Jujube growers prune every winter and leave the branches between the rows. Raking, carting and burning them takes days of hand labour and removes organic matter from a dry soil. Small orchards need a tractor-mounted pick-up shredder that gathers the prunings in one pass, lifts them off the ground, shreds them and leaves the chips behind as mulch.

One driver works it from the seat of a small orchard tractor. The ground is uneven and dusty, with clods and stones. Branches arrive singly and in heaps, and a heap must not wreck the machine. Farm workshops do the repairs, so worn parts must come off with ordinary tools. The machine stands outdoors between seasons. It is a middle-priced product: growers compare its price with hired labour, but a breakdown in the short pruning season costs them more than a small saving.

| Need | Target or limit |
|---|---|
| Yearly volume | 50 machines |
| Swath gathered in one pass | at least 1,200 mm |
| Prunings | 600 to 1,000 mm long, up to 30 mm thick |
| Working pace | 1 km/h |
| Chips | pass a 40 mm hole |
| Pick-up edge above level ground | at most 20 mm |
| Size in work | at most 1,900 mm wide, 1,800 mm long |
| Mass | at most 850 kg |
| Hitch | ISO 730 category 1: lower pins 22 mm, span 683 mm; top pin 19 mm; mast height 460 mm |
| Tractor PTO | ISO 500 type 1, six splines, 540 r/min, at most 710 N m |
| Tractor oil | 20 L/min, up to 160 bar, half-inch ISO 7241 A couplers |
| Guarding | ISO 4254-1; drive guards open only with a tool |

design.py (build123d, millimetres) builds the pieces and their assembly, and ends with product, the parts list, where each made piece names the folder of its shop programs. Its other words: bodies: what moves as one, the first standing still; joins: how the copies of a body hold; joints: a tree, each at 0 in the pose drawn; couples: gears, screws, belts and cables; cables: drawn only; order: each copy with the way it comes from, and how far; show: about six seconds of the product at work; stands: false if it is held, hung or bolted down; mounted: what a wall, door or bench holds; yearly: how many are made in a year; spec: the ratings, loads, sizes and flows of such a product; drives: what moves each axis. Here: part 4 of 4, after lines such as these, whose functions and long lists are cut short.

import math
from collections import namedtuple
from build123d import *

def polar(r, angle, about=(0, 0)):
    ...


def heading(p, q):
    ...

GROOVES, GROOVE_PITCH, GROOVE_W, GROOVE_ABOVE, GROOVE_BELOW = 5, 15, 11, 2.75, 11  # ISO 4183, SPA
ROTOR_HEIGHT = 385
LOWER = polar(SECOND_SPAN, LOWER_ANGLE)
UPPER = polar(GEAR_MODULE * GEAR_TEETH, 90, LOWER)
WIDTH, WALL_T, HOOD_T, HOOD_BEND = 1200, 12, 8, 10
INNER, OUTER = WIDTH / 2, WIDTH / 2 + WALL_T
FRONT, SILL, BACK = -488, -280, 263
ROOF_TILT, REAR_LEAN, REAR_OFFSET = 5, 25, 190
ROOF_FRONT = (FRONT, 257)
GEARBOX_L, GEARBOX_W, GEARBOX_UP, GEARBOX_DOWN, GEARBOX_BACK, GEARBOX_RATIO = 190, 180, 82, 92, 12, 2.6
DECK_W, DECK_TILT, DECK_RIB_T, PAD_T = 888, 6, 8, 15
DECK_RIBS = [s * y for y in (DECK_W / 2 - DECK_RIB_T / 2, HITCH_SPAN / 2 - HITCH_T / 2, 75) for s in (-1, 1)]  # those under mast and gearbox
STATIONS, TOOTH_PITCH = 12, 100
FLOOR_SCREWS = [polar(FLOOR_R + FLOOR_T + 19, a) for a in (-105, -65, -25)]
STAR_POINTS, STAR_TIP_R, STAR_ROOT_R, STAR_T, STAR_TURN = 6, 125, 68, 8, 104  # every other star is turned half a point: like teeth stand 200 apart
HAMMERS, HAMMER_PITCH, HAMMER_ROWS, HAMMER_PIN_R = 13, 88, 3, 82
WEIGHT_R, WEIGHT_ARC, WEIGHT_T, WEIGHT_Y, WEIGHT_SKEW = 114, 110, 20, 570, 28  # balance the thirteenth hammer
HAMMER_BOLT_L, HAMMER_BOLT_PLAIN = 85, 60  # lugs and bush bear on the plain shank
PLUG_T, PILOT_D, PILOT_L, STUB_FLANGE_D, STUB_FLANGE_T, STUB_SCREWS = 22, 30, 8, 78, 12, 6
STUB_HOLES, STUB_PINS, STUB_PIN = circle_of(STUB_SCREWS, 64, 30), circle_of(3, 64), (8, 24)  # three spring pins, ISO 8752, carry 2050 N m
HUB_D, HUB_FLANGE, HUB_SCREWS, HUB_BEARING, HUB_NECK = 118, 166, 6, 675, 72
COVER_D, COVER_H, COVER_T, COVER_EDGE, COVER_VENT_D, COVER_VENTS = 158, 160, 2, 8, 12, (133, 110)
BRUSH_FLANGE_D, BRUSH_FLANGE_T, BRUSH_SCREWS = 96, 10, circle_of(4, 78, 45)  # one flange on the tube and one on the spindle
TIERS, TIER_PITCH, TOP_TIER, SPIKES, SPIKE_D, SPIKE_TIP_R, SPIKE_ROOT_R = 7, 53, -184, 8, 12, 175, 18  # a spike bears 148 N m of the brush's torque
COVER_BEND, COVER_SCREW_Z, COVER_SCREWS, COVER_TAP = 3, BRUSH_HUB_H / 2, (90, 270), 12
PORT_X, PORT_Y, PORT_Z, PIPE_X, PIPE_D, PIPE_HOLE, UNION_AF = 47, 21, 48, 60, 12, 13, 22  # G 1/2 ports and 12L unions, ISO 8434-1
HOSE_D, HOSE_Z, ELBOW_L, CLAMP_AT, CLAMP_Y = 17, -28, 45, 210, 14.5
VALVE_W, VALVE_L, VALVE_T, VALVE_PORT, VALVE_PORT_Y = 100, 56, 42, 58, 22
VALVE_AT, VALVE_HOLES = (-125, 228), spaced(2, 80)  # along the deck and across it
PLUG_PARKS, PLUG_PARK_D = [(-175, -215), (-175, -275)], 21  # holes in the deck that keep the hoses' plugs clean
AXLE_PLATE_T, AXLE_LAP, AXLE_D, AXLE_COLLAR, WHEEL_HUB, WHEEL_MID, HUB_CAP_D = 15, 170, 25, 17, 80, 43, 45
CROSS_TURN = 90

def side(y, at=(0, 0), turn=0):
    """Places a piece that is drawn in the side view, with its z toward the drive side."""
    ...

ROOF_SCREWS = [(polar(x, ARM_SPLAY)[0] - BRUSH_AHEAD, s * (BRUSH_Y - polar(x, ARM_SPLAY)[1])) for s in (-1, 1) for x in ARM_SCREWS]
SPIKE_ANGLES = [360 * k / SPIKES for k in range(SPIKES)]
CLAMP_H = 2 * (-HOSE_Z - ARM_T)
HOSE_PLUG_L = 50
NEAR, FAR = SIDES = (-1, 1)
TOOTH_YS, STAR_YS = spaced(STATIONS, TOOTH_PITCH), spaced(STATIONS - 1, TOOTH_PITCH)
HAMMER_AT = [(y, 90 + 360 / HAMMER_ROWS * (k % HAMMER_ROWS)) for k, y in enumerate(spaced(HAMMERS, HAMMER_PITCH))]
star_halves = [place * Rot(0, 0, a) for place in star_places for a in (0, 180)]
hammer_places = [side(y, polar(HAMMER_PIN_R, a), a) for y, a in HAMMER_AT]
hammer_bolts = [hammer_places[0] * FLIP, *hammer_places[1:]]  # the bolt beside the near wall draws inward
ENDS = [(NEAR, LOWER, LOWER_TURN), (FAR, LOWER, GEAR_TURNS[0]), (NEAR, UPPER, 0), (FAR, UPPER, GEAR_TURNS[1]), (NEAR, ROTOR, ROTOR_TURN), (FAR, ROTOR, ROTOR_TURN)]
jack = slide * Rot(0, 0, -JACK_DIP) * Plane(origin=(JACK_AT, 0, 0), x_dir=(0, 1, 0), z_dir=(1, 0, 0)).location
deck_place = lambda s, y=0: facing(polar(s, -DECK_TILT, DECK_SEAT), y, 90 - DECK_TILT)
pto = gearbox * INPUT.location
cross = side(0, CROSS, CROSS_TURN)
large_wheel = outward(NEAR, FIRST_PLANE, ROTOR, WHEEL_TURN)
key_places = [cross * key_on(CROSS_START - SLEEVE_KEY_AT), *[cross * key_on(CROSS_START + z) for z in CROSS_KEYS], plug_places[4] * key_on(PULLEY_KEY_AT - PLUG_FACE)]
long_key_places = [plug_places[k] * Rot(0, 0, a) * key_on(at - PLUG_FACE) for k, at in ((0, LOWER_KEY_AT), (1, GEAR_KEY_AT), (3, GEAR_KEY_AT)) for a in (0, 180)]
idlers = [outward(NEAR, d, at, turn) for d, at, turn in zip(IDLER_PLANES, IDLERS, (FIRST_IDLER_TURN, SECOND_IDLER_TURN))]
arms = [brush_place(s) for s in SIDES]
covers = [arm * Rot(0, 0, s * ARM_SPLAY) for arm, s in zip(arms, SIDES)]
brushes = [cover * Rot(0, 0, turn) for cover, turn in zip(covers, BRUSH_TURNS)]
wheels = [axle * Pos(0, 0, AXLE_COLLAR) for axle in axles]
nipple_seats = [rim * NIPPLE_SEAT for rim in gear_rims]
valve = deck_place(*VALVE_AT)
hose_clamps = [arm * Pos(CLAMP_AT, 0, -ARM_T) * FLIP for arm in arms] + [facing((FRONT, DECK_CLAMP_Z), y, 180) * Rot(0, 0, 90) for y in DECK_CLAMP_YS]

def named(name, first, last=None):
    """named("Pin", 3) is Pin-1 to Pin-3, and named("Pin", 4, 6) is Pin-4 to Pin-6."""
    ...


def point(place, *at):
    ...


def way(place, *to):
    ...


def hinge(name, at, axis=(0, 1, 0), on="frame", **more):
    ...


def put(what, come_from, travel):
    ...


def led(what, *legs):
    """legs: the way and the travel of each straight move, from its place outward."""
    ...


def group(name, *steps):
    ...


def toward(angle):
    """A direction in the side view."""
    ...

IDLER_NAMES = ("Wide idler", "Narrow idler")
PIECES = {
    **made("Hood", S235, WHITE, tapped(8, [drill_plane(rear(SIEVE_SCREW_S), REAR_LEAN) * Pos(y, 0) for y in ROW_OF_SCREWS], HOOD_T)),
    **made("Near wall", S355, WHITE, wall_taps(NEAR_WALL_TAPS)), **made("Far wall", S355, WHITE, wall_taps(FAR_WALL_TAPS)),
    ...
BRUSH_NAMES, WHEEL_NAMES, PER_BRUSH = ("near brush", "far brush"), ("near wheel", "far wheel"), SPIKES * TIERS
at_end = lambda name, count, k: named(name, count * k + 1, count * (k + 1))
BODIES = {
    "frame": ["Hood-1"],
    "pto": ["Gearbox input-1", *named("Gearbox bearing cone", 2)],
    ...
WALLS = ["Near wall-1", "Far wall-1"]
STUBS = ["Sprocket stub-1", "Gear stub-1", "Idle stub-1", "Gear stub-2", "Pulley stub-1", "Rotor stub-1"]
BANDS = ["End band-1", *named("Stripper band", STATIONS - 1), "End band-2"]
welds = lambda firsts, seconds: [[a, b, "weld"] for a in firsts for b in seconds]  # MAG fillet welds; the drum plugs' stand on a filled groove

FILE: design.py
JOINS = [
    *welds(["Hood-1", "Comb beam-1", "Beam ramp-1"], WALLS), *welds(["Deck-1", *named("Deck rib", 2), *named("Stripper bow", STATIONS), *named("Knife stop", 2)], ["Hood-1"]),
    *welds([*named("Deck rib", len(DECK_RIBS)), *named("Pad bar", 2), *named("Hitch plate", 4)], ["Deck-1"]), *welds(named("Mast lug", 2), ["Mast tie-1"]),
    *[join for k, cheek in enumerate(["Mast cheek-1", "Far mast cheek-1"], 1) for join in (
        *welds([f"Hitch box-{k}"], at_end("Hitch plate", 2, k - 1)), *welds([f"Mast foot-{k}"], [f"Hitch plate-{2 * k}", cheek]), *welds([cheek], [f"Mast lug-{k}"]))],
    *[[f"{name}-{k}", wall, "weld"] for name in ("Axle plate", "Skid") for k, wall in enumerate(WALLS, 1)], ["Jack block-1", "Near wall-1", "weld"],
    *welds(["Beam ramp-1", *named("Stripper loop", STATIONS + 1)], ["Comb beam-1"]),
    *[join for k, band in enumerate(BANDS, 1) for join in welds([f"Stripper loop-{k}", band], [f"Stripper plate-{k}"])],
    *welds(named("Floor rib", 2), ["Floor-1"]),
    *welds([*named("Tooth plate", STATIONS), *named("Drum plug", 2)], ["Roller tube-1"]),
    *welds([*named("Star ring", STATIONS - 1), *named("Drum plug", 3, 4)], ["Roller tube-2"]),
    *welds([*named("Hammer lug", 2 * HAMMERS), *named("Balance weight", 2), *named("Trim weight", 4), *named("Drum plug", 5, 6)], ["Rotor tube-1"]),
    *welds(["Guard tray-1", *named("Guard foot", 4, 8), *named("Lid tab", 2, 7)], ["Guard hoop-1"]), *welds([*named("Guard foot", 3), "Lid tab-1"], ["Guard tray-1"]),
    *welds(["Guard foot-10", "Guard foot-12", "Lid tab-8", "Gear guard rim-2", "Gear guard lid-1"], ["Gear guard rim-1"]),
    *welds(["Guard foot-9", "Guard foot-11", "Lid tab-9", "Gear guard lid-1"], ["Gear guard rim-2"]),
    *[join for k in (1, 2) for join in welds([f"Brush flange-{k}", f"Brush foot-{k}", *named("Spike", PER_BRUSH * (k - 1) + 1, PER_BRUSH * k)], [f"Brush tube-{k}"])],
    ["Hub bearing outer-1", "Chain wheel hub-1", "press"], *[[pin, piece, "press"] for pin in named("Shear pin", 2) for piece in ("Shear hub-1", "Roller sprocket-1")],
    *[[pin, piece, "press"] for k, shaft in enumerate(STUBS) for pin in at_end("Stub pin", len(STUB_PINS), k) for piece in (shaft, f"Drum plug-{k + 1}")],
    *[[f"Roller bearing inner-{k}", shaft, "press"] for k, shaft in enumerate([*STUBS[4:], "Cross shaft-1", *STUBS[:4]], 1)],
    *[[f"Drum seal-{k}", seat, "press"] for k, seat in enumerate([*named("Roller housing", 4), "Rotor housing-1"], 1)], ["Carrier seal-1", "Wheel carrier-1", "press"],
    *[[f"Brush bearing inner-{k}", f"Spindle-{k}", "press"] for k in (1, 2)],
    ["Roller cap-1", "Roller housing-3", "press"], *[[plug, "Deck-1", "rests"] for plug in named("Hose plug", 2)],
    *[[f"Hose elbow-{k}", f"Port pipe-{k}", "crimp"] for k in (1, 2, 3, 4)],
    *[[f"End screw-{k}", shaft, "glue"] for k, shaft in enumerate(["Pulley stub-1", "Sprocket stub-1", "Gear stub-1", "Gear stub-2", "Cross shaft-1"], 1)],
]

HAMMER_SWING = 118
JOINTS = [
    hinge("pto", pto, way(pto, 0, 0, 1)), hinge("cross shaft", cross), hinge("rotor", side(0)), hinge("chain wheel", large_wheel), hinge("lower roller", side(0, LOWER)),
    hinge("upper roller", side(0, UPPER)),
    *[hinge(name.lower(), place) for name, place in zip(IDLER_NAMES, idlers)],
    *[hinge(f"hammer {k}", place, on="rotor", range=[-HAMMER_SWING, HAMMER_SWING], holds_by="load") for k, place in enumerate(hammer_places, 1)],
    *[hinge(name, arm, way(arm, 0, 0, s)) for name, arm, s in zip(BRUSH_NAMES, arms, SIDES)],
    *[hinge(name, wheel * Pos(0, 0, WHEEL_MID)) for name, wheel in zip(WHEEL_NAMES, wheels)],
]
COUPLES = [
    {"follows": "cross shaft", "drive": "pto", "ratio": GEARBOX_RATIO, "between": ["Gearbox output-1", "Gearbox input-1"], "unit": True},
    *[{"follows": "rotor", "drive": "cross shaft", "between": ["Rotor pulley-1", "Top pulley-1"], "belt": belt} for belt in named("Belt", GROOVES)],
    {"follows": "chain wheel", "drive": "cross shaft", "between": ["Outer wheel plate-1", "Cross pinion-1"], "belt": "First chain-1"},
    {"follows": "chain wheel", "drive": "cross shaft", "between": ["Inner wheel plate-1", "Cross pinion-1"], "belt": "First chain-1"},
    {"follows": "wide idler", "drive": "cross shaft", "between": ["Wide idler sprocket-1", "Cross pinion-1"], "belt": "First chain-1", "crossed": True},
    {"follows": "narrow idler", "drive": "chain wheel", "between": ["Narrow idler sprocket-1", "Chain wheel hub-1"], "belt": "Second chain-1", "crossed": True},
    {"follows": "lower roller", "drive": "chain wheel", "between": ["Roller sprocket-1", "Chain wheel hub-1"], "belt": "Second chain-1"},
    {"follows": "upper roller", "drive": "lower roller", "ratio": -1, "between": ["Gear-2", "Gear-1"]},
]


def hose_through(place, *points):
    """points: each a place and a direction, in that frame."""
    return [["frame", point(place, *at), way(place, *to)] for at, to in points]


def in_deck_clamp(k, port, s):
    """Through a clamp on the deck's front, away from side s: the valve's hoses lie above, and the middle hose below."""
    return hose_through(hose_clamps[len(arms) + k], *[((s * x, -port * CLAMP_Y, CLAMP_H / 2), (-s, 0, 0)) for x in (15, -15)])


def hose_run(s, port, ahead):
    """From a motor's elbow through the clamp under its arm, and inward and up into the nearest clamp on the deck."""
    under_arm = hose_through(arms[SIDES.index(s)], *[((x, port * y, HOSE_Z), (1, 0, 0))
                                                    for x, y in ((PIPE_X + ELBOW_L, PORT_Y), (CLAMP_AT - 20, CLAMP_Y), (CLAMP_AT + 90, CLAMP_Y))])
    beside_arm = ["frame", [FRONT - ahead, s * (INNER - 60), ROTOR_HEIGHT + ROOF_FRONT[1] - 20], [0.55, -s, 0.3]]
    return [*under_arm, beside_arm, *in_deck_clamp(1 + s, port, s)]


def up_to_valve(s):
    """Up the deck's front, and over its edge."""
    y = s * VALVE_PORT_Y
    return hose_through(valve, ((-VALVE_PORT - 55, y + s * 42, -16), (0, -s, 0.85)), ((-VALVE_PORT, y, VALVE_T / 2), (1, 0, 0)))


def tractor_hose(s, park, behind):
    """From the valve round the back of the gearbox, and under the shaft tube to its parked plug."""
    y, lying, r = VALVE_AT[1] + s * VALVE_PORT_Y, HOSE_D / 2 + 1, 55
    return hose_through(deck_place(0), ((VALVE_AT[0] + VALVE_PORT, y, VALVE_T / 2), (1, 0, 0)), ((behind - r, y, lying), (1, 0, 0)), ((behind, y - r, lying), (0, -1, 0)),
                        ((behind, park[1] + r, lying), (0, -1, 0)), ((behind - r, park[1], lying), (-1, 0, 0)), ((park[0] + 3 * r, park[1], lying), (-1, 0, 0)),
                        ((park[0] + 2 * r, park[1], lying + r), (0, 0, 1)), ((park[0] + r, park[1], lying + 2 * r), (-1, 0, 0)), ((*park, HOSE_PLUG_L), (0, 0, -1)))


reverse = lambda run: [[body, at, [-v for v in to]] for body, at, to in run[::-1]]
# The middle hose joins like ports, so the oil passes the two motors in opposite senses and both brushes sweep inward.
HOSES = [hose_run(NEAR, 1, 62) + in_deck_clamp(1, 1, NEAR) + up_to_valve(NEAR), hose_run(FAR, 1, 33) + up_to_valve(FAR),
         hose_run(NEAR, -1, 33) + in_deck_clamp(1, -1, NEAR) + reverse(hose_run(FAR, -1, 62)),
         *[tractor_hose(s, park, behind) for s, park, behind in zip(SIDES, PLUG_PARKS, (250, 280))]]

NEAR_WAY, FAR_WAY, ABOVE, BELOW, AHEAD = (0, -1, 0), (0, 1, 0), (0, 0, 1), (0, 0, -1), (-1, 0, 0)
OUT = {NEAR: NEAR_WAY, FAR: FAR_WAY}
ROOF_UP, REAR_OUT, DECK_UP = toward(90 + ROOF_TILT), toward(REAR_LEAN), toward(90 - DECK_TILT)
key_in = lambda k, place: put(k if isinstance(k, list) else f"Key-{k}", way(place, 0, 0, 1), 10)
rings = lambda name, k: [f"{name} outer-{k}", f"{name} inner-{k}"]
GEARBOX_PARTS = ["Gearbox case-1", "Gearbox input-1", "Gearbox output-1", *named("Gearbox bearing cup", 4), *named("Gearbox bearing cone", 4), *named("Gearbox seal", 2)]


def roller_steps(k, plates):
    return [{"put": [f"Roller tube-{k}"]}, *[put(plate, FAR_WAY, WIDTH) for plate in plates], put(f"Drum plug-{2 * k - 1}", NEAR_WAY, 60),
            put(f"Drum plug-{2 * k}", FAR_WAY, 60)]


def hammer_steps(k):
    return [group(f"hammer {k}", {"put": [f"Hammer-{k}"]}, put(f"Hammer bush-{k}", NEAR_WAY, 45)), put(f"@hammer {k}", toward(HAMMER_AT[k - 1][1]), 45),
            put(f"Hammer bolt-{k}", way(hammer_bolts[k - 1], 0, 0, 1), HAMMER_BOLT_L + 2), put(f"Hammer nut-{k}", way(hammer_bolts[k - 1], 0, 0, -1), 30)]


def brush_steps(k):
    arm, brush = arms[k - 1], brushes[k - 1]
    up, down, first = way(arm, 0, 0, 1), way(arm, 0, 0, -1), PER_BRUSH * (k - 1)
    of = lambda name, count: at_end(name, count, k - 1)
    return [
        group(f"brush {k}", {"put": [f"Brush tube-{k}"]}, put(f"Brush flange-{k}", up, 20), put(f"Brush foot-{k}", down, 15),
              *[put(named("Spike", first + j * TIERS + 1, first + (j + 1) * TIERS), way(brush, *polar(1, a), 0), 20) for j, a in enumerate(SPIKE_ANGLES)],
              put(f"Spindle-{k}", up, 40), *[led(screw, (down, 30), (way(brush, *polar(1, heading((0, 0), p)), 0), 180)) for screw, p in zip(of("Brush screw", 4), BRUSH_SCREWS)]),
        put(f"Brush arm-{k}", way(arm, -1, 0, 0), 330), put(of("Arm screw", 3), up, 45),
        *[led(nut, (down, 20), (OUT[-SIDES[k - 1]], y - (TOOTH_YS[-1] + STAR_YS[-1]) / 2), (toward(180 + ROOF_TILT), 300))
          for nut, (_, y) in zip(of("Arm nut", 3), ROOF_SCREWS[3:])],
        put(f"Brush hub-{k}", up, 40), put(of("Hub screw", 4), up, 35), put(rings("Brush bearing", k), up, 50), put(f"Circlip 80-{k + 2}", up, 20),
        put(f"@brush {k}", down, 60), put(f"Circlip 40-{k + 2}", up, 20),
        group(f"motor {k}", {"put": [f"Motor-{k}", f"Motor shaft-{k}"]}, put(of("Port pipe", 2), way(arm, 1, 0, 0), 20)), put(f"@motor {k}", up, 70),
        put(of("Motor screw", 2), up, 40),
        put(of("Hose elbow", 2), down, 20), put(f"Hose clamp-{k}", down, 20), put(f"Clamp screw-{k}", down, 40), put(f"Motor cover-{k}", up, COVER_H),
        *[put(screw, way(covers[k - 1], *polar(1, a), 0), 15) for screw, a in zip(of("Cover screw", 2), COVER_SCREWS)]]


ORDER = [
    # The frame is welded and painted
    {"put": ["Hood-1"]}, put(named("Stripper bow", STATIONS), BELOW, 100), put(named("Knife stop", 2), toward(REAR_LEAN + 180), 20),
    group("deck", {"put": ["Deck-1"]}, put(named("Deck rib", len(DECK_RIBS)), toward(-45), 60), put(named("Pad bar", 2), BELOW, 20)), put("@deck", ABOVE, 50),
    group("comb", {"put": ["Comb beam-1"]}, put("Beam ramp-1", toward(45), 30), put(named("Stripper loop", STATIONS + 1), AHEAD, 30),
          put(named("Stripper plate", STATIONS + 1), ABOVE, 30), put(BANDS, toward(75), 30)),
    put("Near wall-1", NEAR_WAY, 30), put("@comb", BELOW, 260), put("Far wall-1", FAR_WAY, 30), put(named("Hitch plate", 4), ABOVE, 50),
    put(named("Hitch box", 2), ABOVE, 50),
    group("mast", {"put": ["Mast lug-1"]}, put("Mast tie-1", FAR_WAY, 20), put("Mast lug-2", FAR_WAY, 20), put("Mast cheek-1", NEAR_WAY, 20),
          put("Far mast cheek-1", FAR_WAY, 20), put(named("Mast foot", 2), toward(ROOF_TILT - 90), 20)), put("@mast", ROOF_UP, 50),
    put("Axle plate-1", NEAR_WAY, 20), put("Axle plate-2", FAR_WAY, 20), put(named("Skid", 2), BELOW, 20), put("Jack block-1", NEAR_WAY, 20),
    # Chamber
    put(named("Counter-knife", 2), toward(REAR_LEAN + 180), 20), put(named("Knife screw", 10), REAR_OUT, 20),
    group("rotor", {"put": ["Rotor tube-1"]}, put("Drum plug-5", NEAR_WAY, 70), put("Drum plug-6", FAR_WAY, 70), put("Balance weight-1", toward(270 + WEIGHT_SKEW), 60),
          put("Balance weight-2", toward(270 - WEIGHT_SKEW), 60),
          *[put([f"Hammer lug-{2 * k + j}" for k in range(row, HAMMERS, HAMMER_ROWS) for j in (1, 2)], toward(HAMMER_AT[row][1]), 20) for row in range(HAMMER_ROWS)],
          *[step for k in range(1, HAMMERS + 1) for step in hammer_steps(k)],
          put(named("Trim weight", 4)[::2], toward(0), 30), put(named("Trim weight", 4)[1::2], AHEAD, 30)),  # on the balancing machine
    put("@rotor", toward(-45), 520), group("upper roller", *roller_steps(2, named("Star ring", STATIONS - 1)),
          *[put(f"Star-{k}", way(place, *polar(1, 90 + 180 / STAR_POINTS), 0), 80) for k, place in enumerate(star_halves, 1)],
          *[led([f"{name}-{STAR_POINTS * k + i + 1}" for k in range(STATIONS - 1) for i in range(STAR_POINTS) if (k + 2 * i - m) % (2 * STAR_POINTS) == 0],
                (along, travel), (toward(STAR_TURN + m * 180 / STAR_POINTS), 120))
            for name, along, travel in (("Star screw", NEAR_WAY, 35), ("Star nut", FAR_WAY, 20)) for m in range(2 * STAR_POINTS)]), put("@upper roller", AHEAD, 400),
    group("lower roller", *roller_steps(1, named("Tooth plate", STATIONS))), put("@lower roller", AHEAD, 400),
    *[step for k, (shaft, (s, _, _)) in enumerate(zip(STUBS, ENDS))
      for step in (put(shaft, OUT[s], 80), put(at_end("Stub pin", len(STUB_PINS), k), OUT[s], 80), put(at_end("Stub screw", STUB_SCREWS, k), OUT[s], 80))],
    *[step for k, (s, _, _) in enumerate(ENDS[:4], 1) for step in (
        group(f"roller housing {k}", {"put": [f"Roller housing-{k}"]}, put(f"Drum seal-{k}", OUT[-s], 12)), put(f"@roller housing {k}", OUT[s], 135),
        put(named("Roller housing screw", 4 * k - 3, 4 * k), OUT[s], 25), put(rings("Roller bearing", k + 3), OUT[s], 125))],
    put(named("Circlip 80", 5, 6), NEAR_WAY, 95), put("Circlip 40-1", NEAR_WAY, 20), put("Roller cap-1", NEAR_WAY, 15),
    group("carrier", {"put": ["Wheel carrier-1"]}, put(rings("Roller bearing", 1), FAR_WAY, 50), put("Circlip 80-1", FAR_WAY, 20), put("Carrier seal-1", FAR_WAY, 12)),
    put("@carrier", NEAR_WAY, 220), put(named("Carrier screw", 4), NEAR_WAY, 30),
    group("rotor housing", {"put": ["Rotor housing-1"]}, put("Drum seal-5", NEAR_WAY, 12)), put("@rotor housing", FAR_WAY, 60), put(rings("Roller bearing", 2), FAR_WAY, 45),
    put("Circlip 40-2", FAR_WAY, 15), put("Rotor cap-1", FAR_WAY, 15), put(named("Rotor cap screw", 4), FAR_WAY, 45),
    group("floor", {"put": ["Floor-1"]}, put("Floor rib-1", toward(-65), 20), put("Floor rib-2", toward(-65), 20)),
    put("@floor", toward(-44), 400), put(named("Floor shim", 2), toward(-44), 300),
    *[put(at_end(name, len(FLOOR_SCREWS), k), OUT[-s], 30) for k, s in enumerate(SIDES) for name in ("Floor washer", "Floor screw")],
    put("Sieve-1", (1, 0, -0.3), 420), put(named("Sieve screw", 5), BELOW, 15), put(named("Sieve screw", 6, 10), REAR_OUT, 15),
    put(named("Tine", STATIONS + 1), BELOW, 20), put(named("Tine screw", 2 * STATIONS + 2), BELOW, 35),
    *[led(nuts, (ABOVE, 15), (inward, 33), (BELOW, 80))
      for nuts, inward in ((named("Tine nut", 2 * STATIONS), FAR_WAY), (at_end("Tine nut", 2, STATIONS), NEAR_WAY))],
    # Drive
    group("gearbox", {"put": GEARBOX_PARTS}, key_in(1, key_places[0]), put("Sleeve-1", NEAR_WAY, 60),
          group("cross shaft", {"put": ["Cross shaft-1"]}, key_in(2, key_places[1])), put("@cross shaft", NEAR_WAY, 60),
          put("Sleeve screw-1", toward(CROSS_TURN + 180), 25),
          put("Shaft tube-1", NEAR_WAY, 710), put("Tube screw-1", toward(-DECK_TILT), 12)),
    put("Gearbox pad-1", DECK_UP, 20), led("@gearbox", (FAR_WAY, 197), (toward(45), 420)), put(named("Gearbox washer", 4), DECK_UP, 10),
    put(named("Gearbox screw", 4), DECK_UP, 400), put(named("Clamp washer", 8, 11), DECK_UP, 10), put(named("Pad screw", 4), DECK_UP, 45),
    put("PTO cone-1", way(pto, 0, 0, 1), 80), put(named("Cone screw", 4), way(pto, 0, 0, 1), 180),
    put("Bearing slide-1", NEAR_WAY, 190), put(named("Idler arm", 2), NEAR_WAY, 20), put(named("Clamp washer", 7), NEAR_WAY, 10), put(named("Slide screw", 7), NEAR_WAY, 35),
    put("Rotor housing-2", NEAR_WAY, 210), put(named("Rotor housing screw", 4), NEAR_WAY, 25), put(rings("Roller bearing", 3), NEAR_WAY, 200),
    put("Circlip 80-2", NEAR_WAY, 170),
    group("jack", {"put": ["Jack screw-1"]}, put("Jack nut-1", way(jack, 0, 0, -1), 100)), put("@jack", way(jack, 0, 0, 1), 95),
    *[step for k in (1, 2) for step in brush_steps(k)],
    put(named("Short spacer", 2), NEAR_WAY, 170), put(named("Short spacer", 3, 4), FAR_WAY, 95),
    *[key_in([f"Long key-{k}"], place) for k, place in enumerate(long_key_places, 1)],
    group("shear hub", {"put": ["Shear hub-1"]}, put("Roller sprocket-1", FAR_WAY, 35), put("Circlip 60-1", FAR_WAY, 25), put(named("Shear pin", 2), NEAR_WAY, 25)),
    put("@shear hub", NEAR_WAY, 100), put("Long spacer-1", NEAR_WAY, 180),
    group("chain wheel", {"put": ["Chain wheel hub-1"]}, put(rings("Hub bearing", 1), NEAR_WAY, 45), put("Circlip 100-1", NEAR_WAY, 15),
          put("Inner wheel plate-1", FAR_WAY, 55), put("Outer wheel plate-1", NEAR_WAY, 25), put(named("Chain wheel screw", HUB_SCREWS), NEAR_WAY, 35)),

    put("Long idler post-1", NEAR_WAY, 20), put("Short idler post-1", NEAR_WAY, 20),
    *[put([f"{name} bearings-1", f"{name} sprocket-1"], NEAR_WAY, 30) for name in IDLER_NAMES], put([f"{name} bolt-1" for name in IDLER_NAMES], NEAR_WAY, 95),
    put("@chain wheel", NEAR_WAY, 160), put("Circlip 55-1", NEAR_WAY, 90), key_in(5, key_places[4]), put("Rotor pulley-1", NEAR_WAY, 85),
    key_in(3, key_places[2]), put("Cross pinion-1", NEAR_WAY, 160), key_in(4, key_places[3]), put("Top pulley-1", NEAR_WAY, 85),
    put(["End washer-1", "End washer-2", "Cross shaft cap-1"], NEAR_WAY, 15), put(["End screw-1", "End screw-2", "End screw-5"], NEAR_WAY, 35),
    # With the slide run back the belts are laid on; the jack screw tensions them, the slide is clamped, and the idlers are set last
    {"put": ["Second chain-1"], "in_place": "opened"}, {"put": ["First chain-1"], "in_place": "opened"}, {"put": named("Belt", GROOVES), "in_place": "wound"},
    put("Gear-1", FAR_WAY, 90), put("Gear-2", FAR_WAY, 90), put(named("End washer", 3, 4), FAR_WAY, 15), put(named("End screw", 3, 4), FAR_WAY, 35),
    # Guards, valve and wheels
    group("guard", {"put": ["Guard hoop-1"]}, put("Guard tray-1", NEAR_WAY, 205), put(named("Guard foot", 8), FAR_WAY, 10), put(named("Lid tab", 7), NEAR_WAY, 10)),
    put("@guard", NEAR_WAY, 205), put(named("Guard screw", 8), NEAR_WAY, 210), put("Guard lid-1", NEAR_WAY, 15),
    put(named("Pane washer", 7), NEAR_WAY, 10), put(named("Lid screw", 7), NEAR_WAY, 20),
    group("gear guard", {"put": ["Gear guard rim-1"]}, put("Gear guard rim-2", BELOW, 20), put("Gear guard lid-1", FAR_WAY, 10),
          put(named("Guard foot", 9, 12), NEAR_WAY, 10),
          *[put(part, way(seat, 0, 0, 1), 15) for k, seat in enumerate(nipple_seats, 1) for part in (f"Lid tab-{k + 7}", f"Grease nipple-{k}")]),
    put("@gear guard", FAR_WAY, 120), put(named("Gear guard screw", 4), FAR_WAY, 20), put("Valve-1", DECK_UP, 30), put(named("Valve screw", 2), DECK_UP, 55),
    put(named("Hose plug", 2), DECK_UP, 30), put(named("Hose clamp", 3, 5), AHEAD, 20), put(named("Clamp screw", 3, 5), AHEAD, 40),
    *[step for k, s in enumerate(SIDES, 1) for step in (put(f"Axle-{k}", OUT[s], 50), put(f"Axle washer-{k}", OUT[-s], 35), put(f"Axle nut-{k}", OUT[-s], 35),
                                                        put([f"Wheel bearings-{k}", f"Wheel rim-{k}", f"Tyre-{k}"], OUT[s], 90),
                                                        put(f"Hub cap-{k}", OUT[s], 15), put(f"End screw-{k + 5}", OUT[s], 35))],
]

product = {
    "name": "Jujube branch pick-up shredder",
    "yearly": 50,
    "pieces": PIECES,
    "bodies": BODIES,
    "joins": JOINS,
    "joints": JOINTS,
    "couples": COUPLES,
    # 160 cm3 at 20 L/min is 120 r/min; each motor's own relief opens at 60 bar, 130 N m, before a caught spike yields
    "drives": [{"joint": name, "by": [f"Motor-{k}", f"Motor shaft-{k}"], "rated": 110, "peak": 130, "speed": 720} for k, name in enumerate(BRUSH_NAMES, 1)],
    # Supplies: the tractor's PTO at 540 r/min, for rotor and rollers; the belts carry 22 kW for good, at a service factor of 1.4, and 40 kW through a heap.
    # The tractor's spool valve gives 20 L/min through two hoses with plugs to the flow control valve, and three hoses lay the brush motors in series: valve,
    # near motor, far motor, valve. Centring the spool stops the brushes; with the PTO disengaged, rotor and rollers run down on the gearbox's freewheel.
    # There are no electrics.
    "cables": [{"d": HOSE_D, "finish": "#bdbdbd rubber", "through": run} for run in HOSES],
    "order": ORDER,
    "show": [{"move": {"pto": 360, "near brush": 180, "far brush": 180}, "seconds": 1, "steady": True},
             {"move": {"pto": 2880, "near brush": 1440, "far brush": 1440, "near wheel": -540, "far wheel": -540}, "seconds": 5, "steady": True}],
    "stands": False,
    "mounted": named("Hitch plate", 4),  # on the tractor's lower links; its top link holds the mast lugs too
    "spec": {"grams": 760000,
             "loads": [{"joint": joint, "newton_metres": torque}
                       for joint, torque in (("pto", 710), ("rotor", 170), ("lower roller", 740), ("upper roller", 740), *[(name, 130) for name in BRUSH_NAMES])]},
}
